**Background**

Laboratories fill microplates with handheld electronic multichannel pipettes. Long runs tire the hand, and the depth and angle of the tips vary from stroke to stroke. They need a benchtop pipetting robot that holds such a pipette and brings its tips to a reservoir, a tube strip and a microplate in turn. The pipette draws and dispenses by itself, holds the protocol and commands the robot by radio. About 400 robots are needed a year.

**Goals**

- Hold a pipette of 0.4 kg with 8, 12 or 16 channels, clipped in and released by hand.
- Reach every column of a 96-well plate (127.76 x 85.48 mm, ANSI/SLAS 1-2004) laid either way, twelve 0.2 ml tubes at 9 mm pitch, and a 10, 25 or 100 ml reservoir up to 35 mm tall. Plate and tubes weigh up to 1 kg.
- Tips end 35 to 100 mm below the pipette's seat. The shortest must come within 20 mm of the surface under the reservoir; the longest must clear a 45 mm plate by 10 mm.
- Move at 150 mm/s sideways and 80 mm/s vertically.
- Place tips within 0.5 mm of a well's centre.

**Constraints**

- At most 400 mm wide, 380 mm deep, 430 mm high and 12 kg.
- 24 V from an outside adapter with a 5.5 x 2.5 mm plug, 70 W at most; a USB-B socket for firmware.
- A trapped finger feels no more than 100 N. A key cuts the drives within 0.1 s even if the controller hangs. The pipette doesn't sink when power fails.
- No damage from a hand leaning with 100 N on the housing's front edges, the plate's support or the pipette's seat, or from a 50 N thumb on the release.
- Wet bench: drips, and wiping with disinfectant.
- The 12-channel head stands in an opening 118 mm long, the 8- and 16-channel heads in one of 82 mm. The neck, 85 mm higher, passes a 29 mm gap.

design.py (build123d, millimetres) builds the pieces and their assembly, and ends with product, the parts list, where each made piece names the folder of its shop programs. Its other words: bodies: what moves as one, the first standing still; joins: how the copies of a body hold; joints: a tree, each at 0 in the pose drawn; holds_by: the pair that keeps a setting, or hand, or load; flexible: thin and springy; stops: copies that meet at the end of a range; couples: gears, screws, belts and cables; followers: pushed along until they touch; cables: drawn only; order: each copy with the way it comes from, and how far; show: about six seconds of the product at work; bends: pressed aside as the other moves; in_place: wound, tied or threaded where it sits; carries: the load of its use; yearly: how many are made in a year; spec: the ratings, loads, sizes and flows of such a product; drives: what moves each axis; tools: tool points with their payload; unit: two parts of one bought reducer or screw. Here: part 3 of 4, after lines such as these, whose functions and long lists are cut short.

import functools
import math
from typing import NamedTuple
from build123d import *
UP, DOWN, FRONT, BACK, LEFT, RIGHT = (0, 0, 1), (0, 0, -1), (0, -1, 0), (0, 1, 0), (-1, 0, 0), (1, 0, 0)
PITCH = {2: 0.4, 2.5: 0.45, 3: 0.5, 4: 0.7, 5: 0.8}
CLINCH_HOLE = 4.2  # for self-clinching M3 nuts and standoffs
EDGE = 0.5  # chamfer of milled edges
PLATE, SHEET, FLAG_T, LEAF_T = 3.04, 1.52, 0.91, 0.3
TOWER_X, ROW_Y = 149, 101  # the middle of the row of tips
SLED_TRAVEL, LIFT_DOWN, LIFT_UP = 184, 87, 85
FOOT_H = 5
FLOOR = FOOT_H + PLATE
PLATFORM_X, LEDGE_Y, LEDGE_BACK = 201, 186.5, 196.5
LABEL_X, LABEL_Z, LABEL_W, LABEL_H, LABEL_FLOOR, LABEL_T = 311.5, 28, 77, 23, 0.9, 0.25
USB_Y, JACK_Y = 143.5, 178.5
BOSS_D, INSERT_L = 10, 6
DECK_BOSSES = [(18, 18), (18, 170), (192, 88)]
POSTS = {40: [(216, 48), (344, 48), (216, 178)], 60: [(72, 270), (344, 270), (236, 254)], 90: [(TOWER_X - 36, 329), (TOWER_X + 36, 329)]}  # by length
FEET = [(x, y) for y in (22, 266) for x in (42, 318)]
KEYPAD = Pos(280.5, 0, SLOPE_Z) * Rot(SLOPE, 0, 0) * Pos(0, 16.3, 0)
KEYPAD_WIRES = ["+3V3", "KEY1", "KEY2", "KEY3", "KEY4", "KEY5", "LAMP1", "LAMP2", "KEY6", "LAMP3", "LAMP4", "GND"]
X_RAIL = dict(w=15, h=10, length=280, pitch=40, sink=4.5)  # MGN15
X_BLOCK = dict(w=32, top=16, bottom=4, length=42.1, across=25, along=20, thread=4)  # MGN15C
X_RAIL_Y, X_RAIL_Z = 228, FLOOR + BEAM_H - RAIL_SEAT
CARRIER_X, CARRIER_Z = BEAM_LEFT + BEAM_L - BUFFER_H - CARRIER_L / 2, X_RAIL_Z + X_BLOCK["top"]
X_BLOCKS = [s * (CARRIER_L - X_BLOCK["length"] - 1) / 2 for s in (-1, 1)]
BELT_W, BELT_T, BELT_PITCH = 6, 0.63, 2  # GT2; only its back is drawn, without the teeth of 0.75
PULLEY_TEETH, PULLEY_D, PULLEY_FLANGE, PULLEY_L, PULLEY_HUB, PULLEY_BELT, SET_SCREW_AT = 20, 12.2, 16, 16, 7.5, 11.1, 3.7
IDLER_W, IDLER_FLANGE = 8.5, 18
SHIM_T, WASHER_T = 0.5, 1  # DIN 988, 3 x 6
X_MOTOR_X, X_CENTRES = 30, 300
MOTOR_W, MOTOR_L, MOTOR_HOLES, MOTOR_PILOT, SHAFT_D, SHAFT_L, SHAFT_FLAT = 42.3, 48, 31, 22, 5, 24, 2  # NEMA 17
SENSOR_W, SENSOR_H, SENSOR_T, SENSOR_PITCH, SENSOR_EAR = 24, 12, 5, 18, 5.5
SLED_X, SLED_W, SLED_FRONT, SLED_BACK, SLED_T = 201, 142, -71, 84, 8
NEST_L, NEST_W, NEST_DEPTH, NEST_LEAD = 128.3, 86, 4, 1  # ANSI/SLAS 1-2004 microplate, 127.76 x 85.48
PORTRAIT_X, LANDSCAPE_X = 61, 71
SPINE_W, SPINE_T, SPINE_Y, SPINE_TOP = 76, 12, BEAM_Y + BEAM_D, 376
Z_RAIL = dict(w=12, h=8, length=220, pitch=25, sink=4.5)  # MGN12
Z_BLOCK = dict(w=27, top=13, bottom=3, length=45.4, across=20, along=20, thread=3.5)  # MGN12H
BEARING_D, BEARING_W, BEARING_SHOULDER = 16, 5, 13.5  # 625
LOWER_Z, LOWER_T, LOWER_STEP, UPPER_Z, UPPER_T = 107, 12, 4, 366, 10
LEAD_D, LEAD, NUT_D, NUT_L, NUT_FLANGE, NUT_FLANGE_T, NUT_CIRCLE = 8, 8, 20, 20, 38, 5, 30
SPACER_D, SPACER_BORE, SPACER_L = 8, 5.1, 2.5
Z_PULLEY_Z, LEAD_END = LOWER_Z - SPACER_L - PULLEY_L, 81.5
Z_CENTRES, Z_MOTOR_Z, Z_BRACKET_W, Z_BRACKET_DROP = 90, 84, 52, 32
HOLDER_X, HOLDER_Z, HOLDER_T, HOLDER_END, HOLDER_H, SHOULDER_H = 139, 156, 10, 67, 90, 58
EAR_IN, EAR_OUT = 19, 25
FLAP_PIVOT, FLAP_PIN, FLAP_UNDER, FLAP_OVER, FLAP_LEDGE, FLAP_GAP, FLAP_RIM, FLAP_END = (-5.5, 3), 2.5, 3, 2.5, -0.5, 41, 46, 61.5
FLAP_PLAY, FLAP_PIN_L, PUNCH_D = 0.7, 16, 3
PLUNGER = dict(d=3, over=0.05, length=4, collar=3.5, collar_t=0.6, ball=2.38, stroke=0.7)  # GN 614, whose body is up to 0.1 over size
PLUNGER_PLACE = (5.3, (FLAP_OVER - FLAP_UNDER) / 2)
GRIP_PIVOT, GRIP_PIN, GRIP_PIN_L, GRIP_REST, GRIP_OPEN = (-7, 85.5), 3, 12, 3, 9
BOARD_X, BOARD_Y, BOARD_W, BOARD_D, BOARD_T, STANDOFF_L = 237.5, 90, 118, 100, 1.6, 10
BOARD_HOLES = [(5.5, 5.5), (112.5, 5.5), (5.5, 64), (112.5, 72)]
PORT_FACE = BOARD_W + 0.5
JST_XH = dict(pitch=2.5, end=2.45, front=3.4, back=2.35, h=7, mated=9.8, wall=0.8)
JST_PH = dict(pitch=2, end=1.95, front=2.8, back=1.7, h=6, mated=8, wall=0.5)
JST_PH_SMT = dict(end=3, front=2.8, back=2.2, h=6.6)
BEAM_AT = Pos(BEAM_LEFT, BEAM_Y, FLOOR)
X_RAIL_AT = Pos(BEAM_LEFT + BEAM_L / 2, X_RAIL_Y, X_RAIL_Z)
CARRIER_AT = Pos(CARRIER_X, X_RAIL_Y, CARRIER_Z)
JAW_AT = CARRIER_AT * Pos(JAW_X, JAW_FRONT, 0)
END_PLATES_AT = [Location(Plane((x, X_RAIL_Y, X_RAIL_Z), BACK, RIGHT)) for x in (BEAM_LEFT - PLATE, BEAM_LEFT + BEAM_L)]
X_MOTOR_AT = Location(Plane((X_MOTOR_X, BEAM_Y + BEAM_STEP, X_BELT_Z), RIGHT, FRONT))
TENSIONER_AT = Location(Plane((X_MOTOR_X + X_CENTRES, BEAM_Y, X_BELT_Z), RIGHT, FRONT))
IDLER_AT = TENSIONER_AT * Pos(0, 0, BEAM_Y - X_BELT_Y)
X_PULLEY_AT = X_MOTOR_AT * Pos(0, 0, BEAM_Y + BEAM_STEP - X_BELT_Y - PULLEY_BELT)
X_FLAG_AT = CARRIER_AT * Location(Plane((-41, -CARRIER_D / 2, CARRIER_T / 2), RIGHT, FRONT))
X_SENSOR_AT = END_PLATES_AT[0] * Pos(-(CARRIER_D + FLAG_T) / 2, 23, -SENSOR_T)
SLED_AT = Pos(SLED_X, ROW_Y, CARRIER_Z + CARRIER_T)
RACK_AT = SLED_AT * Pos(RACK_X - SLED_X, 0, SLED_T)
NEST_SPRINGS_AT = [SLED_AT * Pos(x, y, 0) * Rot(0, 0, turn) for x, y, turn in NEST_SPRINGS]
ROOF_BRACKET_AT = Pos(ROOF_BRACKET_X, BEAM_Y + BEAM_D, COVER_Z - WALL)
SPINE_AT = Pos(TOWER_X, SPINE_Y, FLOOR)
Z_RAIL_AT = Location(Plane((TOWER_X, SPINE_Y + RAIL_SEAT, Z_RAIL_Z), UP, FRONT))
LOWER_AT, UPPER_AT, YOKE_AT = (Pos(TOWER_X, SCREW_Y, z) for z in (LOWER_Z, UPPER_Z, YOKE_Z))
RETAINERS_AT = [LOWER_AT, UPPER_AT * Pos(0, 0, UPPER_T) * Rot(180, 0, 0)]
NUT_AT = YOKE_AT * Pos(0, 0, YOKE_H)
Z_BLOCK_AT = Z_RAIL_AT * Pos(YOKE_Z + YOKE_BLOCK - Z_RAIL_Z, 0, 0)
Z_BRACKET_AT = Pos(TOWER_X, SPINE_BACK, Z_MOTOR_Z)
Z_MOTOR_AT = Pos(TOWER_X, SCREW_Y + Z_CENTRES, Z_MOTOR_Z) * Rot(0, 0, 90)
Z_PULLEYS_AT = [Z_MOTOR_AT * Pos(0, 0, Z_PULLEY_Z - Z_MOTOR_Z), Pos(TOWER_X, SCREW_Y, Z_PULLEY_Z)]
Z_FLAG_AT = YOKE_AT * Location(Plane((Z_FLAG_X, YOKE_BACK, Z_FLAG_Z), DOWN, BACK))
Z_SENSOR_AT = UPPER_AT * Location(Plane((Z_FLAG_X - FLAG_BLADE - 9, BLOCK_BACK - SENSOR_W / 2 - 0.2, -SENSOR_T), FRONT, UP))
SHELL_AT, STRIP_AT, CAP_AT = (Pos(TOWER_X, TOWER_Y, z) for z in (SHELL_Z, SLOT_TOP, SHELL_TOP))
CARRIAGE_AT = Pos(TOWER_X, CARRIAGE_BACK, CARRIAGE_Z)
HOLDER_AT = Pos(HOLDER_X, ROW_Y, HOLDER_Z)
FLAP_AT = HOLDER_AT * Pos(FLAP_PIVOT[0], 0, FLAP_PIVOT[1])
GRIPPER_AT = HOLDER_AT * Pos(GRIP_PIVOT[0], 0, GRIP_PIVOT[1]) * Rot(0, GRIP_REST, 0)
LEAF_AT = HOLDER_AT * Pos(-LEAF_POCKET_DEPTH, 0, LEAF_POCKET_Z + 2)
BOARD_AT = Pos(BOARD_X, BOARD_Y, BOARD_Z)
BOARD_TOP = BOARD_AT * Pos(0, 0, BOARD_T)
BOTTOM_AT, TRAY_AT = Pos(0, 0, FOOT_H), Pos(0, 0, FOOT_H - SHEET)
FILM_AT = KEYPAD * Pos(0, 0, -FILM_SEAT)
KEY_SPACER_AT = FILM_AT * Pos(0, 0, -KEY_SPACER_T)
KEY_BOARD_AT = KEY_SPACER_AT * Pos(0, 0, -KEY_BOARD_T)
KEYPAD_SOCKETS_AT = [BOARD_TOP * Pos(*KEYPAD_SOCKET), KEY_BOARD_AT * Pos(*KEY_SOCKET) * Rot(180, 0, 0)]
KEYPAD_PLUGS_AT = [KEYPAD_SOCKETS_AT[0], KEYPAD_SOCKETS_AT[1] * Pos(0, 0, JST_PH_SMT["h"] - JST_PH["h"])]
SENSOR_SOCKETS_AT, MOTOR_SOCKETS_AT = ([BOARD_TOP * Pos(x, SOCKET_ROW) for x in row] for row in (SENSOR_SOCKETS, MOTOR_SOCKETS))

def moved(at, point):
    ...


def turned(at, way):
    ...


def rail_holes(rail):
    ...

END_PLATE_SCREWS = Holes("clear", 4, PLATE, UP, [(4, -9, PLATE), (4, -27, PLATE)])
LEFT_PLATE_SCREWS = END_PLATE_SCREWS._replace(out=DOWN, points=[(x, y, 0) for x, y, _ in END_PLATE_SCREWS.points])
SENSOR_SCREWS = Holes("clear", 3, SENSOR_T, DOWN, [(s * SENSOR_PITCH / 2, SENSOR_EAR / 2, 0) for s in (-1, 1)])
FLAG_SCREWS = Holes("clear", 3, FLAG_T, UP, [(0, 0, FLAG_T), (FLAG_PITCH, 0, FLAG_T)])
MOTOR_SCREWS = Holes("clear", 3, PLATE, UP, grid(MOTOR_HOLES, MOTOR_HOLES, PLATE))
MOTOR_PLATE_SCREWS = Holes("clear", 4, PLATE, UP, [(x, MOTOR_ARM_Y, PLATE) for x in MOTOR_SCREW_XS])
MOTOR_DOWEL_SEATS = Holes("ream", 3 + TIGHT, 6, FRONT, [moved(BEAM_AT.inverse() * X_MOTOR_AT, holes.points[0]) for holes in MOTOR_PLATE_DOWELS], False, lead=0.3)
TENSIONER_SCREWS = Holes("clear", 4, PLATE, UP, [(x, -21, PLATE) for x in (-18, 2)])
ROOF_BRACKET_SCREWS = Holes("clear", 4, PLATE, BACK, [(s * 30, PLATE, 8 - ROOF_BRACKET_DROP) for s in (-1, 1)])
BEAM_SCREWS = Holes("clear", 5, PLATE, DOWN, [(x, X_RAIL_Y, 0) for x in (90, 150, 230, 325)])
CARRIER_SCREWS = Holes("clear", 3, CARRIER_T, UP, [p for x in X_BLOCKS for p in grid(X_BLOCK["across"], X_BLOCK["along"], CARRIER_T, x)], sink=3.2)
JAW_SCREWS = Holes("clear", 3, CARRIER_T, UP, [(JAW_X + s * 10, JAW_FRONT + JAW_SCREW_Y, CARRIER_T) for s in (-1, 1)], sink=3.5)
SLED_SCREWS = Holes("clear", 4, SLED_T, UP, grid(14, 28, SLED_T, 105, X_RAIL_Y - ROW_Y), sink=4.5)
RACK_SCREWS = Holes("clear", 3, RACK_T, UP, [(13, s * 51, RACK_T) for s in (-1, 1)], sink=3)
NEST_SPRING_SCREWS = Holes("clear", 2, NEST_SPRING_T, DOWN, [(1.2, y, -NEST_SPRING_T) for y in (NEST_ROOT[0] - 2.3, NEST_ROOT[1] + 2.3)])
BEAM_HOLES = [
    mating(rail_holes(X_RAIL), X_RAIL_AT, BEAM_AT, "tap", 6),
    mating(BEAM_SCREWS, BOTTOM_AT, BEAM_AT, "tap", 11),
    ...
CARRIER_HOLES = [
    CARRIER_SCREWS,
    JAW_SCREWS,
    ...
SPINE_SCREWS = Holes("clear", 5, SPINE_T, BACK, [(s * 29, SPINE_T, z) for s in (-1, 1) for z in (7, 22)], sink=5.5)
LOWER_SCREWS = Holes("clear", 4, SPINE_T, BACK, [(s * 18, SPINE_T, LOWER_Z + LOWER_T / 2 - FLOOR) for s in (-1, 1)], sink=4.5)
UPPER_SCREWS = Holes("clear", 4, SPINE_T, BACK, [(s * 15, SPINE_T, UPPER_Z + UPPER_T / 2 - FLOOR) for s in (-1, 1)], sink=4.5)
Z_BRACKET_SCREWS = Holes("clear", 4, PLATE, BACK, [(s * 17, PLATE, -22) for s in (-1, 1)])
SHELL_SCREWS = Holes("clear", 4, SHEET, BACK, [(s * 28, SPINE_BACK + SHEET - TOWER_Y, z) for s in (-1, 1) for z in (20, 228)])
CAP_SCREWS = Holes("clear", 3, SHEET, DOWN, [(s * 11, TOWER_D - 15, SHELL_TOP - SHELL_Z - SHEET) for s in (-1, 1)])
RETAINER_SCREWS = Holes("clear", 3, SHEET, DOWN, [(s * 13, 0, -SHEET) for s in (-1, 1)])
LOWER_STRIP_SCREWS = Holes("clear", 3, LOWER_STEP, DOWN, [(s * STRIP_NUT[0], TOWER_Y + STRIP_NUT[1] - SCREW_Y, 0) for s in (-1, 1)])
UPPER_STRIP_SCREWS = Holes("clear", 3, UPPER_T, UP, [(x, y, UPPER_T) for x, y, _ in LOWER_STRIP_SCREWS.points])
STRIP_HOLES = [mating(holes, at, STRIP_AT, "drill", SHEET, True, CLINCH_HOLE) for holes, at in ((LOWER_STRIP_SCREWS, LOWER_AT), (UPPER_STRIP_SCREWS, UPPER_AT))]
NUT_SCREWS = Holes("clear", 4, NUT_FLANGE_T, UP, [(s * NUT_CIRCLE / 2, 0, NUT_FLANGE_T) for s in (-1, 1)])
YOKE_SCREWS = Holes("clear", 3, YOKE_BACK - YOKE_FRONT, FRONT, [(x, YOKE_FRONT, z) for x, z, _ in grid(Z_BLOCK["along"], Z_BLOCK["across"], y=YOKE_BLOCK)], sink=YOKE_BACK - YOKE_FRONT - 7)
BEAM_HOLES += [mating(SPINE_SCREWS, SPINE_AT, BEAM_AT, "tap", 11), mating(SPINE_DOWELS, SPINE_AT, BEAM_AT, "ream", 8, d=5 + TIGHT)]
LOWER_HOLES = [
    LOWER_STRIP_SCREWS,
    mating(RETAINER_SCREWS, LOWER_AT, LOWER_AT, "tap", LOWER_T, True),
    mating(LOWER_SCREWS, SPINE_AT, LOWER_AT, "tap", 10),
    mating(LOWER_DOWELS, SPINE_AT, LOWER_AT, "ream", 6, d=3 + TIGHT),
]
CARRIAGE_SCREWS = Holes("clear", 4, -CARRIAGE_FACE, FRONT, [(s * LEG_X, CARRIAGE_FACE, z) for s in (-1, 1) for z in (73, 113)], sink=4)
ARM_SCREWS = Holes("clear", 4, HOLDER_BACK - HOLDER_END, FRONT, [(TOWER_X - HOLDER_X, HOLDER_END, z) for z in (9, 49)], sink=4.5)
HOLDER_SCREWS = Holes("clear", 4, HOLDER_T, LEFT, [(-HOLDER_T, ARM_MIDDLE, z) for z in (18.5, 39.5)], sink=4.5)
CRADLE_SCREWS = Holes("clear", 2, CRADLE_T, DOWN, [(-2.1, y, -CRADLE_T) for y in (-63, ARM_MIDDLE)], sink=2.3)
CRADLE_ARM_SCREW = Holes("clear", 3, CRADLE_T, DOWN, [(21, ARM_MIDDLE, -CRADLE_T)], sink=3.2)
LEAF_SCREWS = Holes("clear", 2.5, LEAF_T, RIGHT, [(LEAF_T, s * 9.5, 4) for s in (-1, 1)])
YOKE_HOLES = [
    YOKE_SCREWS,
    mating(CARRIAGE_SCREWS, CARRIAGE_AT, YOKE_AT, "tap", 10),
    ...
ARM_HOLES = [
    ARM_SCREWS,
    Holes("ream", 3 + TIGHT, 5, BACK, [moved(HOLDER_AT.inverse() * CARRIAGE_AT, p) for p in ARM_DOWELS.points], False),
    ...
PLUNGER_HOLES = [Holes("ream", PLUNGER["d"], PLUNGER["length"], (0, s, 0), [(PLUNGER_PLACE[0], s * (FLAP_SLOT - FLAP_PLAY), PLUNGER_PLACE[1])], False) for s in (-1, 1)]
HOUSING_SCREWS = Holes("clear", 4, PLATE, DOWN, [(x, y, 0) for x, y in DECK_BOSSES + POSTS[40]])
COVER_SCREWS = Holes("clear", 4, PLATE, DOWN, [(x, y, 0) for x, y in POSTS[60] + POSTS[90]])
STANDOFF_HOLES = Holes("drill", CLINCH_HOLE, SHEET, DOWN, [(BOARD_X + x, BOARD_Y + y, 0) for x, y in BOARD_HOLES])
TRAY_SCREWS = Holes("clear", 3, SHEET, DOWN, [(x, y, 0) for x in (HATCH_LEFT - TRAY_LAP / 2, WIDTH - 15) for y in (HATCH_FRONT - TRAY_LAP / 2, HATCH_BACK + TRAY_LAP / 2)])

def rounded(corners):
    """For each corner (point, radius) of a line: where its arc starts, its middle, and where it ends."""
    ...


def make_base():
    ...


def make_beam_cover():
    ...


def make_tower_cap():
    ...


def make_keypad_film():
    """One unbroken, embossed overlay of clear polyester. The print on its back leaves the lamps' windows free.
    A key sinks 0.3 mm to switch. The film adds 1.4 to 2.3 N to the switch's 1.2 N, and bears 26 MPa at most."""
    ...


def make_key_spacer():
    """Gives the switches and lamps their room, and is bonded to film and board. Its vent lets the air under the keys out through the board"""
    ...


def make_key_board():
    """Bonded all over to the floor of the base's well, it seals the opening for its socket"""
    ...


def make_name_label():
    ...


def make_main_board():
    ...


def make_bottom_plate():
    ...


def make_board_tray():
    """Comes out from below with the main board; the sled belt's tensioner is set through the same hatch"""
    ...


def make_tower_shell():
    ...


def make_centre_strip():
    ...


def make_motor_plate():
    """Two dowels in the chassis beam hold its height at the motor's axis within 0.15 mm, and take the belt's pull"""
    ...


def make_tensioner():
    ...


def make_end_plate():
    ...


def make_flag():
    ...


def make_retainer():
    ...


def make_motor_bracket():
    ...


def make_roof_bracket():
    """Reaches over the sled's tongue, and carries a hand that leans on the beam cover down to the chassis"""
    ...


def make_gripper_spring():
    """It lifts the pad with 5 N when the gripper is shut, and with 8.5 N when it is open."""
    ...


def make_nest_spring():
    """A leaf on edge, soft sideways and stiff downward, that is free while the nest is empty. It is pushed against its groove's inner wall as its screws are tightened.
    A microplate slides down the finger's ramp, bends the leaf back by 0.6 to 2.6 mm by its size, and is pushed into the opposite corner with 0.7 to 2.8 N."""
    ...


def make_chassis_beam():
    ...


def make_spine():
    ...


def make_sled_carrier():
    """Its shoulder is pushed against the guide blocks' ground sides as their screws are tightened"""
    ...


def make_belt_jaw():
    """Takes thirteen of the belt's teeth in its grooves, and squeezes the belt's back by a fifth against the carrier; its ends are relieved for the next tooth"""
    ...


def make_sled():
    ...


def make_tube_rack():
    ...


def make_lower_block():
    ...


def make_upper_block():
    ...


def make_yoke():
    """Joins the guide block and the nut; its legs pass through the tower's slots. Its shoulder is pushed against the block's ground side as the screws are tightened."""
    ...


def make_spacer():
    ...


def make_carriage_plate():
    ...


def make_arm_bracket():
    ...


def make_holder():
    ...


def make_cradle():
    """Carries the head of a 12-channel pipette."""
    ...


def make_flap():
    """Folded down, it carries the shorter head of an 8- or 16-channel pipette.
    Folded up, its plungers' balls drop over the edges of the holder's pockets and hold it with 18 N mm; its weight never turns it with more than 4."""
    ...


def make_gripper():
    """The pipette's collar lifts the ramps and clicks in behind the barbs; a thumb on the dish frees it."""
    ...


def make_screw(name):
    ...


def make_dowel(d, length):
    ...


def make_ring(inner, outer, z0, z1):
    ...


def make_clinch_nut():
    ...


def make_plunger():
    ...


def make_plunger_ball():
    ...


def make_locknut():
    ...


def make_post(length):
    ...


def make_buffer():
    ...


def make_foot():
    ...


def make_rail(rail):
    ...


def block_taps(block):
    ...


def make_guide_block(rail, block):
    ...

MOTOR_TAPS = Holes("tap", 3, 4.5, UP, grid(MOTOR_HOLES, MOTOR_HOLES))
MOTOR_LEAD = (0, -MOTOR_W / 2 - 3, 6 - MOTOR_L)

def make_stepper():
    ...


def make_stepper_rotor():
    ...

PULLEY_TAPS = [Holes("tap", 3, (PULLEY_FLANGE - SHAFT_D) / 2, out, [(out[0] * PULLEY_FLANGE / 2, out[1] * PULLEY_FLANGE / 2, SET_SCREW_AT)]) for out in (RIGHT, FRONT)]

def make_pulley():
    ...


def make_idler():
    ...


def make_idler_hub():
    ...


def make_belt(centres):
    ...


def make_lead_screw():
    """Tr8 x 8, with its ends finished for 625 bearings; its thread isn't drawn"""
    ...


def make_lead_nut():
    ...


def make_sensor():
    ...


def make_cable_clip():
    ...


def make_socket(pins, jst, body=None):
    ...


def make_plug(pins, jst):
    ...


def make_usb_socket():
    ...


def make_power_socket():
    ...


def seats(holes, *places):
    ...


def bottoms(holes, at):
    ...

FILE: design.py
def set_screws(at):
    """One bears on the shaft's flat, the other on its round."""
    return [seat for tap, r in zip(PULLEY_TAPS, (SHAFT_FLAT, SHAFT_D / 2)) for seat in seats(tap._replace(sink=PULLEY_FLANGE / 2 - r - 5), at)]


PULLEYS_AT = [X_PULLEY_AT, *Z_PULLEYS_AT]
# The set screws, and the screws of the idler, the jaw, the nut, the motors, the guides, the cradle and the springs, are set with medium thread locker.
SCREWS = {
    "sled rail": ("ISO4762 M3x10", seats(rail_holes(X_RAIL), X_RAIL_AT)),
    "carrier": ("ISO4762 M3x10", seats(CARRIER_SCREWS, CARRIER_AT)),
    "jaw": ("ISO4762 M3x12", seats(JAW_SCREWS, CARRIER_AT)),
    "sled flag": ("ISO7380 M3x6", seats(FLAG_SCREWS, X_FLAG_AT)),
    "left plate": ("ISO4762 M4x10", seats(LEFT_PLATE_SCREWS, END_PLATES_AT[0])),
    "right plate": ("ISO4762 M4x10", seats(END_PLATE_SCREWS, END_PLATES_AT[1])),
    "sled sensor": ("ISO4762 M3x8", seats(SENSOR_SCREWS, X_SENSOR_AT)),
    "sled motor": ("ISO4762 M3x8", seats(MOTOR_SCREWS._replace(sink=-WASHER_T), X_MOTOR_AT)),
    "motor plate": ("ISO4762 M4x10", seats(MOTOR_PLATE_SCREWS, X_MOTOR_AT)),
    "tensioner": ("ISO4762 M4x10", seats(TENSIONER_SCREWS, TENSIONER_AT)),
    "roof bracket": ("ISO4762 M4x10", seats(ROOF_BRACKET_SCREWS, ROOF_BRACKET_AT)),
    "idler": ("ISO7380 M3x12", [IDLER_AT * Pos(0, 0, IDLER_W / 2)]),
    "sled pulley": ("ISO4026 M3x5", set_screws(PULLEYS_AT[0])),
    "sled": ("ISO4762 M4x12", seats(SLED_SCREWS, SLED_AT)),
    "rack": ("ISO4762 M3x8", seats(RACK_SCREWS, RACK_AT)),
    "nest springs": ("ISO4762 M2x4", seats(NEST_SPRING_SCREWS, *NEST_SPRINGS_AT)),
    "beam": ("ISO7380 M5x12", seats(BEAM_SCREWS, BOTTOM_AT)),
    "feet": ("ISO7380 M3x5", [Pos(x, y, FOOT_H - 2) * Rot(180, 0, 0) for x, y in FEET]),
    "board": ("ISO7380 M3x6", [BOARD_TOP * Pos(x, y) for x, y in BOARD_HOLES]),
    "tray": ("ISO7380 M3x5", seats(TRAY_SCREWS, TRAY_AT)),
    "base": ("ISO7380 M4x8", seats(HOUSING_SCREWS, BOTTOM_AT)),
    "cover": ("ISO7380 M4x8", seats(COVER_SCREWS, BOTTOM_AT)),
    "spine": ("ISO4762 M5x16", seats(SPINE_SCREWS, SPINE_AT)),
    "lift rail": ("ISO4762 M3x10", seats(rail_holes(Z_RAIL), Z_RAIL_AT)),
    "yoke": ("ISO4762 M3x10", seats(YOKE_SCREWS, YOKE_AT)),
    "lift flag": ("ISO7380 M3x6", seats(FLAG_SCREWS, Z_FLAG_AT)),
    "lower block": ("ISO4762 M4x16", seats(LOWER_SCREWS, SPINE_AT)),
    "upper block": ("ISO4762 M4x16", seats(UPPER_SCREWS, SPINE_AT)),
    "lower retainer": ("ISO7380 M3x6", seats(RETAINER_SCREWS, RETAINERS_AT[0])),
    "upper retainer": ("ISO7380 M3x6", seats(RETAINER_SCREWS, RETAINERS_AT[1])),
    "nut": ("ISO7380 M4x12", seats(NUT_SCREWS, NUT_AT)),
    "lift sensor": ("ISO4762 M3x10", seats(SENSOR_SCREWS, Z_SENSOR_AT)),
    "motor bracket": ("ISO4762 M4x10", seats(Z_BRACKET_SCREWS, Z_BRACKET_AT)),
    "lift motor": ("ISO4762 M3x8", seats(MOTOR_SCREWS._replace(sink=-WASHER_T), Z_MOTOR_AT)),
    "lift pulley": ("ISO4026 M3x5", set_screws(PULLEYS_AT[1])),
    "screw pulley": ("ISO4026 M3x5", set_screws(PULLEYS_AT[2])),
    "strip foot": ("ISO4762 M3x8", seats(LOWER_STRIP_SCREWS, LOWER_AT)),
    "strip head": ("ISO7380 M3x14", seats(UPPER_STRIP_SCREWS, UPPER_AT)),
    "cap": ("ISO7380 M3x5", seats(CAP_SCREWS, SHELL_AT)),

    "shell": ("ISO7380 M4x8", seats(SHELL_SCREWS, SHELL_AT)),
    "carriage": ("ISO4762 M4x12", seats(CARRIAGE_SCREWS, CARRIAGE_AT)),
    "arm": ("ISO4762 M4x14", seats(ARM_SCREWS, HOLDER_AT)),
    "holder": ("ISO4762 M4x12", seats(HOLDER_SCREWS, HOLDER_AT)),
    "cradle": ("ISO4762 M2x6", seats(CRADLE_SCREWS, HOLDER_AT)),
    "cradle arm": ("ISO4762 M3x8", seats(CRADLE_ARM_SCREW, HOLDER_AT)),
    "leaf": ("ISO7380 M2.5x5", seats(LEAF_SCREWS, LEAF_AT)),
}
HEADS = {"ISO4762": "Cap screw", "ISO7380": "Button screw", "ISO4026": "Set screw"}


def screw_piece(size):
    return f"{HEADS[size.split()[0]]} {size.split()[1]}"


def all_screws(size):
    return [at * make_screw(size) for name, places in SCREWS.values() if name == size for at in places]


def screws(*uses):
    """The names of the screws for these uses."""
    counts, names = {}, {}
    for use, (size, places) in SCREWS.items():
        first = counts.get(size, 0)
        counts[size] = first + len(places)
        names[use] = copies(screw_piece(size), *range(first + 1, counts[size] + 1))
    return [name for use in uses for name in names[use]]


def copies(piece, *numbers):
    return [f"{piece}-{n}" for n in numbers]


def onto(point, way, along=None):
    return Location(Plane(point, x_dir=along, z_dir=way))


INSERTS_AT = [Pos(x, y, FLOOR + length) * Rot(180, 0, 0) for length, points in {0: DECK_BOSSES, **POSTS}.items() for x, y in points]
BUFFERS_AT = [
    END_PLATES_AT[0] * Pos(0, 21, PLATE) * Rot(180, 0, 0),
    END_PLATES_AT[1] * Pos(0, 21, 0),
    LOWER_AT * Pos(0, 12, LOWER_T) * Rot(180, 0, 0),
    UPPER_AT * Pos(0, 14, 0),
]
BEARINGS_AT = [LOWER_AT, LOWER_AT * Pos(0, 0, BEARING_W), UPPER_AT * Pos(0, 0, UPPER_T - BEARING_W)]
LEAD_Z, TRUNK_Y, FRONT_LEAD_Y = FLOOR + 3.1, (261.5, 267, 272.5), 203  # leads lie on the bottom plate
RISER = (TOWER_X - SPINE_W / 2 - 3.1, SPINE_Y + SPINE_T / 2)
CLIPS_AT = [
    *[onto((TOWER_X - SPINE_W / 2, RISER[1], z), LEFT, UP) for z in (60, 150, 230, 310)],
    *[Pos(x, y, FLOOR) for x, y in ((94, TRUNK_Y[0]), (220, TRUNK_Y[0]), (200, TRUNK_Y[1]), (120, FRONT_LEAD_Y), (200, FRONT_LEAD_Y))],
    Pos(TOWER_X - MOTOR_LEAD[1], 290, FLOOR) * Rot(0, 0, 90),
]
PLUNGERS_AT = [at for holes in PLUNGER_HOLES for at in seats(holes, FLAP_AT)]
BALL_OUT = FLAP_PLAY - math.sqrt(PLUNGER["ball"] ** 2 / 4 - (FLAP_PIVOT[0] + PLUNGER_PLACE[0] + EDGE) ** 2)  # its middle, as it bears on the edge of the holder's leg
BALL_IN = PLUNGER["collar_t"] - PLUNGER["ball"] / 2 - BALL_OUT
USB_AT, JACK_AT = (BOARD_TOP * Pos(PORT_FACE, y - BOARD_Y) for y in (USB_Y, JACK_Y))

if __name__ == "__main__":
    stepper, rotor, pulley, buffer, flag, sensor = make_stepper(), make_stepper_rotor(), make_pulley(), make_buffer(), make_flag(), make_sensor()
    end_plate, retainer, nest_spring, foot, clip, sled_block = make_end_plate(), make_retainer(), make_nest_spring(), make_foot(), make_cable_clip(), make_guide_block(X_RAIL, X_BLOCK)
    assembly = Compound(children=[
        Location() * make_base(),  # Base-1
        Location() * make_beam_cover(),  # Beam cover-1
        SHELL_AT * make_tower_shell(),  # Tower shell-1
        CAP_AT * make_tower_cap(),  # Tower cap-1
        STRIP_AT * make_centre_strip(),  # Centre strip-1
        *[at * Rot(180, 0, 0) * make_clinch_nut() for holes in STRIP_HOLES for at in bottoms(holes, STRIP_AT)],  # Clinch nut
        FILM_AT * make_keypad_film(),  # Keypad film-1
        KEY_SPACER_AT * make_key_spacer(),  # Key spacer-1
        KEY_BOARD_AT * make_key_board(),  # Key board-1
        onto((LABEL_X, LABEL_FLOOR, LABEL_Z), FRONT, RIGHT) * make_name_label(),  # Name label-1
        BOTTOM_AT * make_bottom_plate(),  # Bottom plate-1
        *[Pos(x, y, FOOT_H) * foot for x, y in FEET],  # Foot
        *[at * make_ring(4, 5, -INSERT_L, 0) for at in INSERTS_AT],  # Insert M4
        *[at * Pos(0, 0, -SHEET) * make_ring(3, 4, -4, 0) for at in seats(CAP_SCREWS, SHELL_AT)],  # Insert M3
        *[Pos(x, y, FLOOR) * make_post(40) for x, y in POSTS[40]],  # Post 40
        *[Pos(x, y, FLOOR) * make_post(60) for x, y in POSTS[60]],  # Post 60
        *[Pos(x, y, FLOOR) * make_post(90) for x, y in POSTS[90]],  # Post 90
        TRAY_AT * make_board_tray(),  # Board tray-1
        *[TRAY_AT * Pos(*p) * make_ring(3, CLINCH_HOLE, 0, STANDOFF_L) for p in STANDOFF_HOLES.points],  # Standoff
        BOARD_AT * make_main_board(),  # Main board-1
        USB_AT * make_usb_socket(),  # USB socket-1
        JACK_AT * make_power_socket(),  # Power socket-1
        *[at * make_socket(4, JST_XH) for at in MOTOR_SOCKETS_AT],  # Motor socket
        *[at * make_plug(4, JST_XH) for at in MOTOR_SOCKETS_AT],  # Motor plug
        *[at * make_socket(3, JST_XH) for at in SENSOR_SOCKETS_AT],  # Sensor socket
        *[at * make_plug(3, JST_XH) for at in SENSOR_SOCKETS_AT],  # Sensor plug
        KEYPAD_SOCKETS_AT[0] * make_socket(12, JST_PH),  # Keypad socket-1
        KEYPAD_SOCKETS_AT[1] * make_socket(12, JST_PH, JST_PH_SMT),  # Key board socket-1
        *[at * make_plug(12, JST_PH) for at in KEYPAD_PLUGS_AT],  # Keypad plug
        *[at * clip for at in CLIPS_AT],  # Cable clip
        BEAM_AT * make_chassis_beam(),  # Chassis beam-1
        X_RAIL_AT * make_rail(X_RAIL),  # Sled rail-1
        *[Pos(CARRIER_X + x, X_RAIL_Y, X_RAIL_Z) * sled_block for x in X_BLOCKS],  # Sled guide block
        CARRIER_AT * make_sled_carrier(),  # Sled carrier-1
        JAW_AT * make_belt_jaw(),  # Belt jaw-1
        *[at * end_plate for at in END_PLATES_AT],  # End plate
        *[at * buffer for at in BUFFERS_AT],  # Buffer
        *[at * flag for at in (X_FLAG_AT, Z_FLAG_AT)],  # Flag
        *[at * sensor for at in (X_SENSOR_AT, Z_SENSOR_AT)],  # Home sensor
        X_MOTOR_AT * make_motor_plate(),  # Motor plate-1
        *[at * stepper for at in (X_MOTOR_AT, Z_MOTOR_AT)],  # Stepper
        *[at * rotor for at in (X_MOTOR_AT, Z_MOTOR_AT)],  # Stepper rotor
        *[at * make_ring(3.1, 6, 0, WASHER_T) for at in seats(MOTOR_SCREWS, X_MOTOR_AT, Z_MOTOR_AT)],  # Washer
        *[at * pulley for at in PULLEYS_AT],  # Pulley
        TENSIONER_AT * make_tensioner(),  # Tensioner-1
        TENSIONER_AT * Pos(0, 0, PLATE) * make_ring(3.1, 6, 0, SHIM_T),  # Shim-1
        IDLER_AT * make_idler(),  # Idler-1
        IDLER_AT * make_idler_hub(),  # Idler hub-1
        X_PULLEY_AT * Pos(0, 0, PULLEY_BELT) * make_belt(X_CENTRES),  # Sled belt-1
        SLED_AT * make_sled(),  # Sled-1
        RACK_AT * make_tube_rack(),  # Tube rack-1
        *[at * nest_spring for at in NEST_SPRINGS_AT],  # Nest spring
        ROOF_BRACKET_AT * make_roof_bracket(),  # Roof bracket-1
        SPINE_AT * make_spine(),  # Spine-1
        Z_RAIL_AT * make_rail(Z_RAIL),  # Lift rail-1
        Z_BLOCK_AT * make_guide_block(Z_RAIL, Z_BLOCK),  # Lift guide block-1
        LOWER_AT * make_lower_block(),  # Lower block-1
        UPPER_AT * make_upper_block(),  # Upper block-1
        *[at * retainer for at in RETAINERS_AT],  # Retainer
        *[at * make_ring(8.6, BEARING_D, 0, BEARING_W) for at in BEARINGS_AT],  # Bearing outer ring
        *[at * make_ring(SHAFT_D, 8.5, 0, BEARING_W) for at in BEARINGS_AT],  # Bearing inner ring
        LOWER_AT * make_lead_screw(),  # Lead screw-1
        NUT_AT * make_lead_nut(),  # Lead nut-1
        LOWER_AT * Pos(0, 0, -SPACER_L) * make_spacer(),  # Spacer-1
        Z_PULLEYS_AT[1] * Rot(180, 0, 0) * make_locknut(),  # Locknut-1
        Z_BRACKET_AT * make_motor_bracket(),  # Motor bracket-1
        Z_PULLEYS_AT[1] * Pos(0, 0, PULLEY_BELT) * Rot(0, 0, 90) * make_belt(Z_CENTRES),  # Lift belt-1
        YOKE_AT * make_yoke(),  # Yoke-1
        CARRIAGE_AT * make_carriage_plate(),  # Carriage plate-1
        HOLDER_AT * make_arm_bracket(),  # Arm bracket-1
        HOLDER_AT * make_holder(),  # Holder-1
        HOLDER_AT * make_cradle(),  # Cradle-1
        FLAP_AT * make_flap(),  # Flap-1
        GRIPPER_AT * make_gripper(),  # Gripper-1
        LEAF_AT * make_gripper_spring(),  # Gripper spring-1
        *[at * make_plunger() for at in PLUNGERS_AT],  # Plunger
        *[at * Pos(0, 0, BALL_OUT) * make_plunger_ball() for at in PLUNGERS_AT],  # Plunger ball
        *[FLAP_AT * onto((0, s * HOLDER_END, 0), (0, -s, 0)) * make_dowel(FLAP_PIN, FLAP_PIN_L) for s in (-1, 1)],  # Flap pin
        *[GRIPPER_AT * onto((0, s * (EAR_OUT - 0.5), 0), (0, -s, 0)) * make_dowel(GRIP_PIN, GRIP_PIN_L) for s in (-1, 1)],  # Gripper pin
        *[at * make_dowel(5, 16) for at in bottoms(BEAM_HOLES[-1], BEAM_AT)],  # Dowel 5x16
        *[at * make_dowel(4, 14) for at in bottoms(CARRIER_HOLES[3], CARRIER_AT) + bottoms(YOKE_HOLES[2], YOKE_AT)],  # Dowel 4x14
        *[at * make_dowel(3, 10) for at in bottoms(LOWER_HOLES[3], LOWER_AT) + bottoms(ARM_HOLES[1], HOLDER_AT) + bottoms(ARM_HOLES[3], HOLDER_AT) + bottoms(MOTOR_DOWEL_SEATS, BEAM_AT)],  # Dowel 3x10
        *all_screws("ISO4762 M2x4"),  # Cap screw M2x4
        *all_screws("ISO4762 M2x6"),  # Cap screw M2x6
        *all_screws("ISO4762 M3x8"),  # Cap screw M3x8
        *all_screws("ISO4762 M3x10"),  # Cap screw M3x10
        *all_screws("ISO4762 M3x12"),  # Cap screw M3x12
        *all_screws("ISO4762 M4x10"),  # Cap screw M4x10
        *all_screws("ISO4762 M4x12"),  # Cap screw M4x12
        *all_screws("ISO4762 M4x14"),  # Cap screw M4x14
        *all_screws("ISO4762 M4x16"),  # Cap screw M4x16
        *all_screws("ISO4762 M5x16"),  # Cap screw M5x16
        *all_screws("ISO7380 M2.5x5"),  # Button screw M2.5x5
        *all_screws("ISO7380 M3x5"),  # Button screw M3x5
        *all_screws("ISO7380 M3x6"),  # Button screw M3x6
        *all_screws("ISO7380 M3x12"),  # Button screw M3x12
        *all_screws("ISO7380 M3x14"),  # Button screw M3x14
        *all_screws("ISO7380 M4x8"),  # Button screw M4x8
        *all_screws("ISO7380 M4x12"),  # Button screw M4x12
        *all_screws("ISO7380 M5x12"),  # Button screw M5x12
        *all_screws("ISO4026 M3x5"),  # Set screw M3x5
    ])


def threads(*groups):
    return [{"male": False, "d": h.d, "pitch": PITCH[h.d], "from": p, "to": list(Vector(p) - Vector(h.out) * h.depth)} for h in groups for p in h.points]


def made(name, material, finish):
    return {name: {"folder": name.lower().replace(" ", "_"), "material": material, "finish": finish}}


def bought(name, what, finish, grams, **more):
    return {name: {"bought": what, "finish": finish, "grams": grams, **more}}


def put(what, way, travel=30):
    return {"put": [what] if isinstance(what, str) else what, "from": way, "travel": travel}


def drive_in(*uses):
    """For each use, one step for the screws that point the same way, along their own axis."""
    steps = {}
    for use in uses:
        for name, at in zip(screws(use), SCREWS[use][1]):
            steps.setdefault((use, turned(at, UP)), []).append(name)
    return [put(names, way, 45) for (_, way), names in steps.items()]


def group(name, first, *steps):
    return {"group": name, "steps": [{"put": [first] if isinstance(first, str) else first}, *steps]}


def lead(d, finish, *points):
    """A fixed lead along these corners, with bends of over three diameters."""
    corners = [(Vector(p), 3.2 * d * (0 < k < len(points) - 1)) for k, p in enumerate(points)]
    arcs, through = rounded(corners), []
    for k, (start, middle, end) in enumerate(arcs):
        before, after = ((corners[min(j + 1, len(points) - 1)][0] - corners[max(j, 0)][0]) for j in (k - 1, k))
        for point, way in ((start, before), (end, after)):
            if way.length and not (through and (point - Vector(through[-1][1])).length < 0.5):
                through.append(["frame", [round(v, 2) for v in point], [round(v, 3) for v in way.normalized()]])
    return {"d": d, "finish": finish, "through": through}


def into_plug(at, start=LEDGE_BACK):
    """A lead's way from the bottom plate down into its plug, in a bow that lets the board's tray come out."""
    x, y, z = moved(at, (0, 0, JST_XH["mated"]))
    return (x, start, LEAD_Z), (x, start, z + 12), (x, y, z + 28), (x, y, z)


def from_trunk(y, at):
    return (at.position.X, y, LEAD_Z), *into_plug(at)


X_MOTOR_LEAD, Z_MOTOR_LEAD = moved(X_MOTOR_AT, Vector(MOTOR_LEAD) + (0, -3, 0)), moved(Z_MOTOR_AT, Vector(MOTOR_LEAD) + (0, 0, -4))
X_SENSOR_LEAD, Z_SENSOR_LEAD = (moved(at, (0, 0, SENSOR_T / 2)) for at in (X_SENSOR_AT, Z_SENSOR_AT))
BOARD_END, KEY_END = ([moved(at, (0, 0, JST_PH["mated"] + k)) for k in (0, 12)] for at in KEYPAD_PLUGS_AT)
KEYPAD_BOW = [(45, KEY_END[1][2]), (60, 45), (150, 45), (150, BOARD_END[1][2])]  # 100 mm to spare when the board's tray is out
KEYPAD_LEAD = [*KEY_END, *[(BOARD_END[1][0], y, z) for y, z in KEYPAD_BOW], *BOARD_END[::-1]]
ALUMINIUM, ANODISED, STAINLESS, WHITE = "aluminium 6061-T6", "anodised aluminium", "stainless steel 304", "#f2efe8 paint"
STEPPER = "hybrid stepper motor NEMA 17 x 48, 1.8 deg, 0.44 N m, 24 V drive, 1.2 A"
LEAD_SET, IDLER = "lead screw Tr8x8 with flanged, preloaded polymer nut, drag 0.02 N m", "GT2 idler pulley, 20 teeth, bore 3, on two ball bearings"
SLED_GUIDE, LIFT_GUIDE = "linear guide MGN15C, rail 280, two blocks", "linear guide MGN12H, rail 220"
SPRING_PLUNGER = "press-in spring plunger with ball GN 614-3-NI, 1.8 to 3.5 N"
PULLEY_TURN = 360 / (PULLEY_TEETH * BELT_PITCH)  # degrees a millimetre of belt
KEYPAD_OUT = turned(KEYPAD, UP)

product = {
    "name": "Benchtop pipetting robot",
    "yearly": 400,
    "pieces": {
        **made("Base", "ABS", WHITE), **made("Beam cover", "ABS", WHITE), **made("Tower cap", "ABS", WHITE),
        **made("Tower shell", STAINLESS, WHITE), **made("Centre strip", STAINLESS, WHITE),
        **made("Keypad film", "PET", "white plastic"), **made("Name label", "PET", "white plastic"), **made("Key spacer", "PET", "white plastic"),
        **made("Key board", "FR4", "green"), **made("Main board", "FR4", "green"),
        **{k: v for name in ("Bottom plate", "Board tray", "Retainer", "Flag") for k, v in made(name, STAINLESS, "stainless steel").items()}, **made("Spacer", "stainless steel 303", "stainless steel"),
        **{k: v for name in ("Motor plate", "Motor bracket", "Tensioner", "End plate", "Roof bracket") for k, v in made(name, "steel DC01", "zinc steel").items()},
        **{k: v for name in ("Chassis beam", "Spine", "Sled carrier", "Belt jaw", "Lower block", "Upper block", "Yoke") for k, v in made(name, ALUMINIUM, "aluminium").items()},
        **{k: v for name in ("Sled", "Tube rack", "Carriage plate", "Arm bracket", "Holder", "Cradle", "Flap") for k, v in made(name, ALUMINIUM, ANODISED).items()},
        **made("Gripper", "acetal (POM)", "black plastic"),
        **{k: {**v, "flexible": True} for name in ("Gripper spring", "Nest spring") for k, v in made(name, "stainless spring steel 301", "stainless steel").items()},
        **bought("Stepper", STEPPER, "blackened steel", 290, threads=threads(MOTOR_TAPS)), **bought("Stepper rotor", STEPPER, "steel", 80),
        **bought("Sled rail", SLED_GUIDE, "steel", 297), **bought("Sled guide block", SLED_GUIDE, "steel", 59, threads=threads(block_taps(X_BLOCK))),
        **bought("Lift rail", LIFT_GUIDE, "steel", 143), **bought("Lift guide block", LIFT_GUIDE, "steel", 54, threads=threads(block_taps(Z_BLOCK))),
        **bought("Lead screw", LEAD_SET, "stainless steel", 88, threads=[{"male": True, "d": 5, "pitch": PITCH[5], "from": [0, 0, Z_PULLEY_Z - LOWER_Z + 1], "to": [0, 0, LEAD_END - LOWER_Z]}]),
        **bought("Lead nut", LEAD_SET, "#e6e2d3 plastic", 16, material="acetal (POM)"),
        **bought("Pulley", "GT2 pulley, 20 teeth, bore 5", "aluminium", 6, threads=threads(*PULLEY_TAPS)),
        **bought("Idler", IDLER, "aluminium", 4), **bought("Idler hub", IDLER, "steel", 2),
        **bought("Sled belt", "toothed belt 640-2GT-6", "black rubber", 6, material="rubber"), **bought("Lift belt", "toothed belt 220-2GT-6", "black rubber", 2, material="rubber"),
        **bought("Shim", "shim ring DIN 988, 3 x 6 x 0.5", "steel", 0.1), **bought("Washer", "supporting ring DIN 988, 3 x 6 x 1", "steel", 0.2),
        **bought("Home sensor", "slotted optical sensor, 5 to 24 V, NPN, with lead", "black plastic", 4),
        **bought("Foot", "screw-on rubber foot 20 x 5, with a steel washer moulded in", "black rubber", 2, material="rubber"),
        **bought("Cable clip", "self-adhesive cable clip", "white plastic", 0.4, material="PA6"),
        **{k: v for n in POSTS for k, v in bought(f"Post {n}", f"hexagon spacer M4 x {n}, male and female", "zinc steel", 0.32 * n, threads=[{"male": False, "d": 4, "pitch": PITCH[4], "from": [0, 0, 0], "to": [0, 0, 9]}, {"male": True, "d": 4, "pitch": PITCH[4], "from": [0, 0, n], "to": [0, 0, n + INSERT_L]}]).items()},
        **bought("USB socket", "USB-B socket, right angle", "steel", 4), **bought("Power socket", "barrel socket 5.5 x 2.5, 24 V 8 A", "black plastic", 3),
        **bought("Motor socket", "JST B4B-XH-A socket, 3 A", "white plastic", 0.5), **bought("Motor plug", "JST XHP-4 plug, 3 A", "white plastic", 0.5),
        **bought("Sensor socket", "JST B3B-XH-A socket", "white plastic", 0.4), **bought("Sensor plug", "JST XHP-3 plug", "white plastic", 0.4),
        **bought("Keypad socket", "JST B12B-PH-K socket", "white plastic", 0.8), **bought("Keypad plug", "JST PHR-12 plug", "white plastic", 0.8),
        **bought("Key board socket", "JST B12B-PH-SM4-TB socket, surface mount", "white plastic", 1),
        **bought("Plunger", SPRING_PLUNGER, "stainless steel", 0.1), **bought("Plunger ball", SPRING_PLUNGER, "stainless steel", 0.05),
        "Bearing outer ring": {"bought": "BEARING 625"}, "Bearing inner ring": {"bought": "BEARING 625"},
        "Buffer": {"bought": "FOOT 8x3"}, "Locknut": {"bought": "ISO7040 M5"},
        "Insert M4": {"bought": "INSERT M4x6"}, "Insert M3": {"bought": "INSERT M3x4"}, "Standoff": {"bought": "STANDOFF M3x10"}, "Clinch nut": {"bought": "CLINCH M3"},
        "Flap pin": {"bought": "ISO2338 2.5x16"}, "Gripper pin": {"bought": "ISO2338 3x12"},
        **{f"Dowel {size}": {"bought": f"ISO2338 {size}"} for size in ("5x16", "4x14", "3x10")},
        **{screw_piece(size): {"bought": size, "finish": "stainless steel"} for size, _ in SCREWS.values()},
    },
    "bodies": {
        "frame": ["Bottom plate-1"],
        "sled": ["Sled-1", "Sled carrier-1", "Belt jaw-1", "Tube rack-1", "Flag-1", *copies("Sled guide block", 1, 2), *copies("Nest spring", 1, 2), *copies("Dowel 4x14", 1, 2), *screws("carrier", "jaw", "sled flag", "sled", "rack", "nest springs")],
        "arm": [
            "Yoke-1", "Lift guide block-1", "Lead nut-1", "Flag-2", "Carriage plate-1", "Arm bracket-1", "Holder-1", "Cradle-1", "Gripper spring-1",
            *copies("Flap pin", 1, 2), *copies("Gripper pin", 1, 2), *copies("Dowel 4x14", 3, 4), *copies("Dowel 3x10", 3, 4, 5),
            *screws("yoke", "lift flag", "nut", "carriage", "arm", "holder", "cradle", "cradle arm", "leaf"),
        ],
        "sled rotor": ["Stepper rotor-1", "Pulley-1", *screws("sled pulley")],
        "idler": ["Idler-1"],
        "lift rotor": ["Stepper rotor-2", "Pulley-2", *screws("lift pulley")],
        "lead screw": ["Lead screw-1", "Pulley-3", "Spacer-1", "Locknut-1", *copies("Bearing inner ring", 1, 2, 3), *screws("screw pulley")],
        "gripper": ["Gripper-1"],
        "flap": ["Flap-1", *copies("Plunger", 1, 2)],
        "front ball": ["Plunger ball-1"],
        "rear ball": ["Plunger ball-2"],
    },
    "joins": [
        # The inserts are melted into their bosses; standoffs and nuts, of the hard grade for stainless sheet, are clinched
        *[[f"Insert M4-{k}", "Base-1" if k <= 6 else "Beam cover-1", "press"] for k in range(1, len(INSERTS_AT) + 1)],
        *[[c, "Tower cap-1", "press"] for c in copies("Insert M3", 1, 2)],
        *[[c, "Board tray-1", "press"] for c in copies("Standoff", 1, 2, 3, 4)],
        *[[c, "Centre strip-1", "press"] for c in copies("Clinch nut", 1, 2, 3, 4)],
        # These are stuck on by a film of adhesive, and peel off to be changed
        *[[c, "Base-1", "glue"] for c in ("Key board-1", "Name label-1")],
        ["Key spacer-1", "Key board-1", "glue"], ["Keypad film-1", "Key spacer-1", "glue"],
        *[[f"Buffer-{k}", c, "glue"] for k, c in enumerate(("End plate-1", "End plate-2", "Lower block-1", "Upper block-1"), 1)],
        *[[f"Cable clip-{k}", "Spine-1" if k <= 4 else "Bottom plate-1", "glue"] for k in range(1, len(CLIPS_AT) + 1)],
        *[[c, "Main board-1", "solder"] for c in ("USB socket-1", "Power socket-1", "Keypad socket-1", *copies("Motor socket", 1, 2), *copies("Sensor socket", 1, 2))],
        ["Key board socket-1", "Key board-1", "solder"],
        # The plugs are held by their own catches
        *[[f"{kind} plug-{k}", f"{kind} socket-{k}", "press"] for kind in ("Motor", "Sensor") for k in (1, 2)],
        ["Keypad plug-1", "Keypad socket-1", "press"], ["Keypad plug-2", "Key board socket-1", "press"],
        *[[c, "Flap-1", "press"] for c in copies("Plunger", 1, 2)],
        *[[c, "Chassis beam-1", "press"] for c in copies("Dowel 5x16", 1, 2) + copies("Dowel 3x10", 6, 7)],
        *[[f"Dowel 4x14-{k}", "Sled carrier-1" if k <= 2 else "Yoke-1", "press"] for k in (1, 2, 3, 4)],
        *[[f"Dowel 3x10-{k}", "Lower block-1" if k <= 2 else "Arm bracket-1", "press"] for k in (1, 2, 3, 4, 5)],
        *[[c, "Holder-1", "press"] for c in copies("Flap pin", 1, 2) + copies("Gripper pin", 1, 2)],
    ],
    "joints": [
        {"name": "sled", "type": "slide", "on": "frame", "moves": "sled", "at": [CARRIER_X, X_RAIL_Y, X_RAIL_Z + 7], "axis": RIGHT, "range": [-SLED_TRAVEL, 0]},
        {"name": "lift", "type": "slide", "on": "frame", "moves": "arm", "at": moved(Z_BLOCK_AT, (0, 0, 5)), "axis": UP, "range": [-LIFT_DOWN, LIFT_UP]},
        {"name": "sled rotor", "type": "hinge", "on": "frame", "moves": "sled rotor", "at": X_MOTOR_AT.position, "axis": BACK},
        {"name": "idler", "type": "hinge", "on": "frame", "moves": "idler", "at": IDLER_AT.position, "axis": BACK},
        {"name": "lead screw", "type": "hinge", "on": "frame", "moves": "lead screw", "at": LOWER_AT.position, "axis": UP},
        {"name": "lift rotor", "type": "hinge", "on": "frame", "moves": "lift rotor", "at": Z_MOTOR_AT.position, "axis": UP},
        {"name": "gripper", "type": "hinge", "on": "arm", "moves": "gripper", "at": GRIPPER_AT.position, "axis": FRONT, "range": [0, GRIP_OPEN], "holds_by": "hand"},  # its leaf spring shuts it
        {"name": "flap", "type": "hinge", "on": "arm", "moves": "flap", "at": FLAP_AT.position, "axis": FRONT, "range": [0, 90], "holds_by": ["Plunger ball-1", "Holder-1"]},
        *[{"name": ball, "type": "slide", "on": "flap", "moves": ball, "at": at.position, "axis": turned(at, UP), "range": [BALL_IN, BALL_IN + PLUNGER["stroke"]]} for ball, at in zip(("front ball", "rear ball"), PLUNGERS_AT)],
    ],
    "followers": [{"joint": ball, "between": [f"Plunger ball-{k}", "Holder-1"], "toward": 1} for k, ball in enumerate(("front ball", "rear ball"), 1)],
    "stops": [
        {"joint": "sled", "at": -SLED_TRAVEL, "between": ["Sled carrier-1", "Buffer-1"]},
        {"joint": "sled", "at": 0, "between": ["Sled carrier-1", "Buffer-2"]},
        {"joint": "lift", "at": -LIFT_DOWN, "between": ["Yoke-1", "Buffer-3"]},
        {"joint": "lift", "at": LIFT_UP, "between": ["Lead nut-1", "Buffer-4"]},
        {"joint": "gripper", "at": 0, "between": ["Gripper-1", "Holder-1"]},
        {"joint": "gripper", "at": GRIP_OPEN, "between": ["Gripper-1", "Holder-1"]},
        {"joint": "flap", "at": 0, "between": ["Flap-1", "Cradle-1"]},
        {"joint": "flap", "at": 90, "between": ["Flap-1", "Holder-1"]},
    ],
    "couples": [
        {"follows": "sled rotor", "drive": "sled", "ratio": PULLEY_TURN, "between": ["Pulley-1", "Belt jaw-1"], "belt": "Sled belt-1"},  # the jaw is no wheel: it clamps the belt's upper run
        {"follows": "idler", "drive": "sled rotor", "between": ["Idler-1", "Pulley-1"], "belt": "Sled belt-1"},
        {"follows": "lead screw", "drive": "lift", "ratio": -360 / LEAD, "between": ["Lead screw-1", "Lead nut-1"], "unit": True},
        {"follows": "lift rotor", "drive": "lead screw", "between": ["Pulley-2", "Pulley-3"], "belt": "Lift belt-1"},
    ],
    "bends": [["Gripper spring-1", "Gripper-1"]],
    # The sled's stepper gives 0.2 N m at speed and 0.4 N m at rest, on a pulley of 6.4 mm radius.
    # The lift's driver has sense resistors that pass 0.3 A at most, to spare a trapped finger: 0.083 and 0.11 N m, less the nut's drag, on a lead of 8 mm at 50% efficiency. It lifts 11 N.
    # Without power, arm and pipette turn the lead screw with 0.01 N m; the nut's drag and the motor's detent hold 0.035 N m.
    # The home sensors switch 5 mm before the sled's left buffer and 2.5 mm before the lift's upper one; the lift homes first.
    "drives": [
        {"joint": "sled", "by": ["Stepper-1", "Stepper rotor-1"], "rated": 30, "peak": 60, "speed": 150},
        {"joint": "lift", "by": ["Stepper-2", "Stepper rotor-2"], "rated": 25, "peak": 35, "speed": 80},
    ],
    "tools": [
        {"on": "Holder-1", "at": [TOWER_X, ROW_Y, HOLDER_Z], "payload_kg": 0.4},
        {"on": "Sled-1", "at": moved(SLED_AT, (LANDSCAPE_X, 0, SLED_T - NEST_DEPTH)), "payload_kg": 1},
    ],

    # 24 V, 2.9 A at most, a safe low voltage that needs no earth: from the outside adapter by the power socket J1, through a 3 A fuse and a polarity diode, to both drivers and both sensors.
    # A suppressor diode holds this rail under 31 V when a hand drives an unpowered motor.
    # 3.3 V, 1 A: from the converter U1, for the controller U2, the radio U3, the drivers' logic and the keypad.
    # Sled motor, 1.2 A a phase: driver U4, socket J3, first lead. Lift motor, 0.3 A: driver U5, socket J4, second lead. Plugs and wires bear 3 A.
    # Home sensors: controller inputs by J5 and J6, third and fourth lead. Six keys and four lamps: J7 and a lead of twelve wires.
    # USB, for firmware: from J2 through the TVS array U8 to the controller, which only senses the bus's 5 V.
    # There are no brakes, encoders or fans. The latch U6 enables both drivers. Without the controller's help, a stall clears it at once, and start/pause or on/off after 30 ms,
    # in which a running controller brakes. The controller can set it again only when the key is free.
    "cables": [
        lead(3.8, "black rubber", X_MOTOR_LEAD, (*X_MOTOR_LEAD[:2], LEAD_Z), (60, TRUNK_Y[0], LEAD_Z), *from_trunk(TRUNK_Y[0], MOTOR_SOCKETS_AT[0])),
        lead(3.8, "black rubber", Z_MOTOR_LEAD, (*Z_MOTOR_LEAD[:2], LEAD_Z), (Z_MOTOR_LEAD[0], TRUNK_Y[2], LEAD_Z), *from_trunk(TRUNK_Y[2], MOTOR_SOCKETS_AT[1])),
        lead(2, "grey plastic", X_SENSOR_LEAD, (*X_SENSOR_LEAD[:2], LEAD_Z), (80, FRONT_LEAD_Y, LEAD_Z), *into_plug(SENSOR_SOCKETS_AT[0], FRONT_LEAD_Y)),
        lead(2, "grey plastic", Z_SENSOR_LEAD, (105, *Z_SENSOR_LEAD[1:]), (105, Z_SENSOR_LEAD[1], 350), (*RISER, 330), (*RISER, 35), (RISER[0], TRUNK_Y[1], 18), (125, TRUNK_Y[1], LEAD_Z), *from_trunk(TRUNK_Y[1], SENSOR_SOCKETS_AT[1])),
        *[lead(1, "grey plastic", *[(x + 2 * k - 11, y, z) for x, y, z in KEYPAD_LEAD]) for k in range(len(KEYPAD_WIRES))],
    ],
    "order": [
        {"put": ["Chassis beam-1"]},
        put(copies("Dowel 5x16", 1, 2), BACK), put(copies("Dowel 3x10", 6, 7), FRONT),
        put("Sled rail-1", UP), *drive_in("sled rail"),
        put("Sled guide block-1", RIGHT, 110), put("Sled guide block-2", RIGHT, 60),
        group("carrier", "Sled carrier-1", put(copies("Dowel 4x14", 1, 2), UP), put("Flag-1", FRONT), *drive_in("sled flag")),
        put("@carrier", UP), *drive_in("carrier"),
        group("left end", "End plate-1", put("Buffer-1", RIGHT), put("Home sensor-1", LEFT), *drive_in("sled sensor")),
        put("@left end", LEFT), *drive_in("left plate"),
        group("right end", "End plate-2", put("Buffer-2", LEFT)),
        put("@right end", RIGHT), *drive_in("right plate"),
        group("sled motor", ["Stepper-1", "Stepper rotor-1"], put("Motor plate-1", FRONT), put(copies("Washer", 1, 2, 3, 4), FRONT), *drive_in("sled motor"), put("Pulley-1", FRONT), *drive_in("sled pulley")),
        put("@sled motor", FRONT, 80), *drive_in("motor plate"),
        group("tensioner", "Tensioner-1", put("Shim-1", FRONT), put(["Idler-1", "Idler hub-1"], FRONT), *drive_in("idler")),
        put("@tensioner", FRONT), *drive_in("tensioner"),
        {"put": ["Sled belt-1"], "in_place": "wound"},  # an endless belt, laid over its pulleys slack and then tensioned
        {"put": ["Belt jaw-1"], "path": [[0, 0, -2], [0, -30, 0]]}, *drive_in("jaw"),
        group("bottom", "Bottom plate-1", put(copies("Foot", 1, 2, 3, 4), DOWN), *drive_in("feet"), put(copies("Cable clip", *range(5, 10)), UP)),
        put("@bottom", DOWN), *drive_in("beam"),
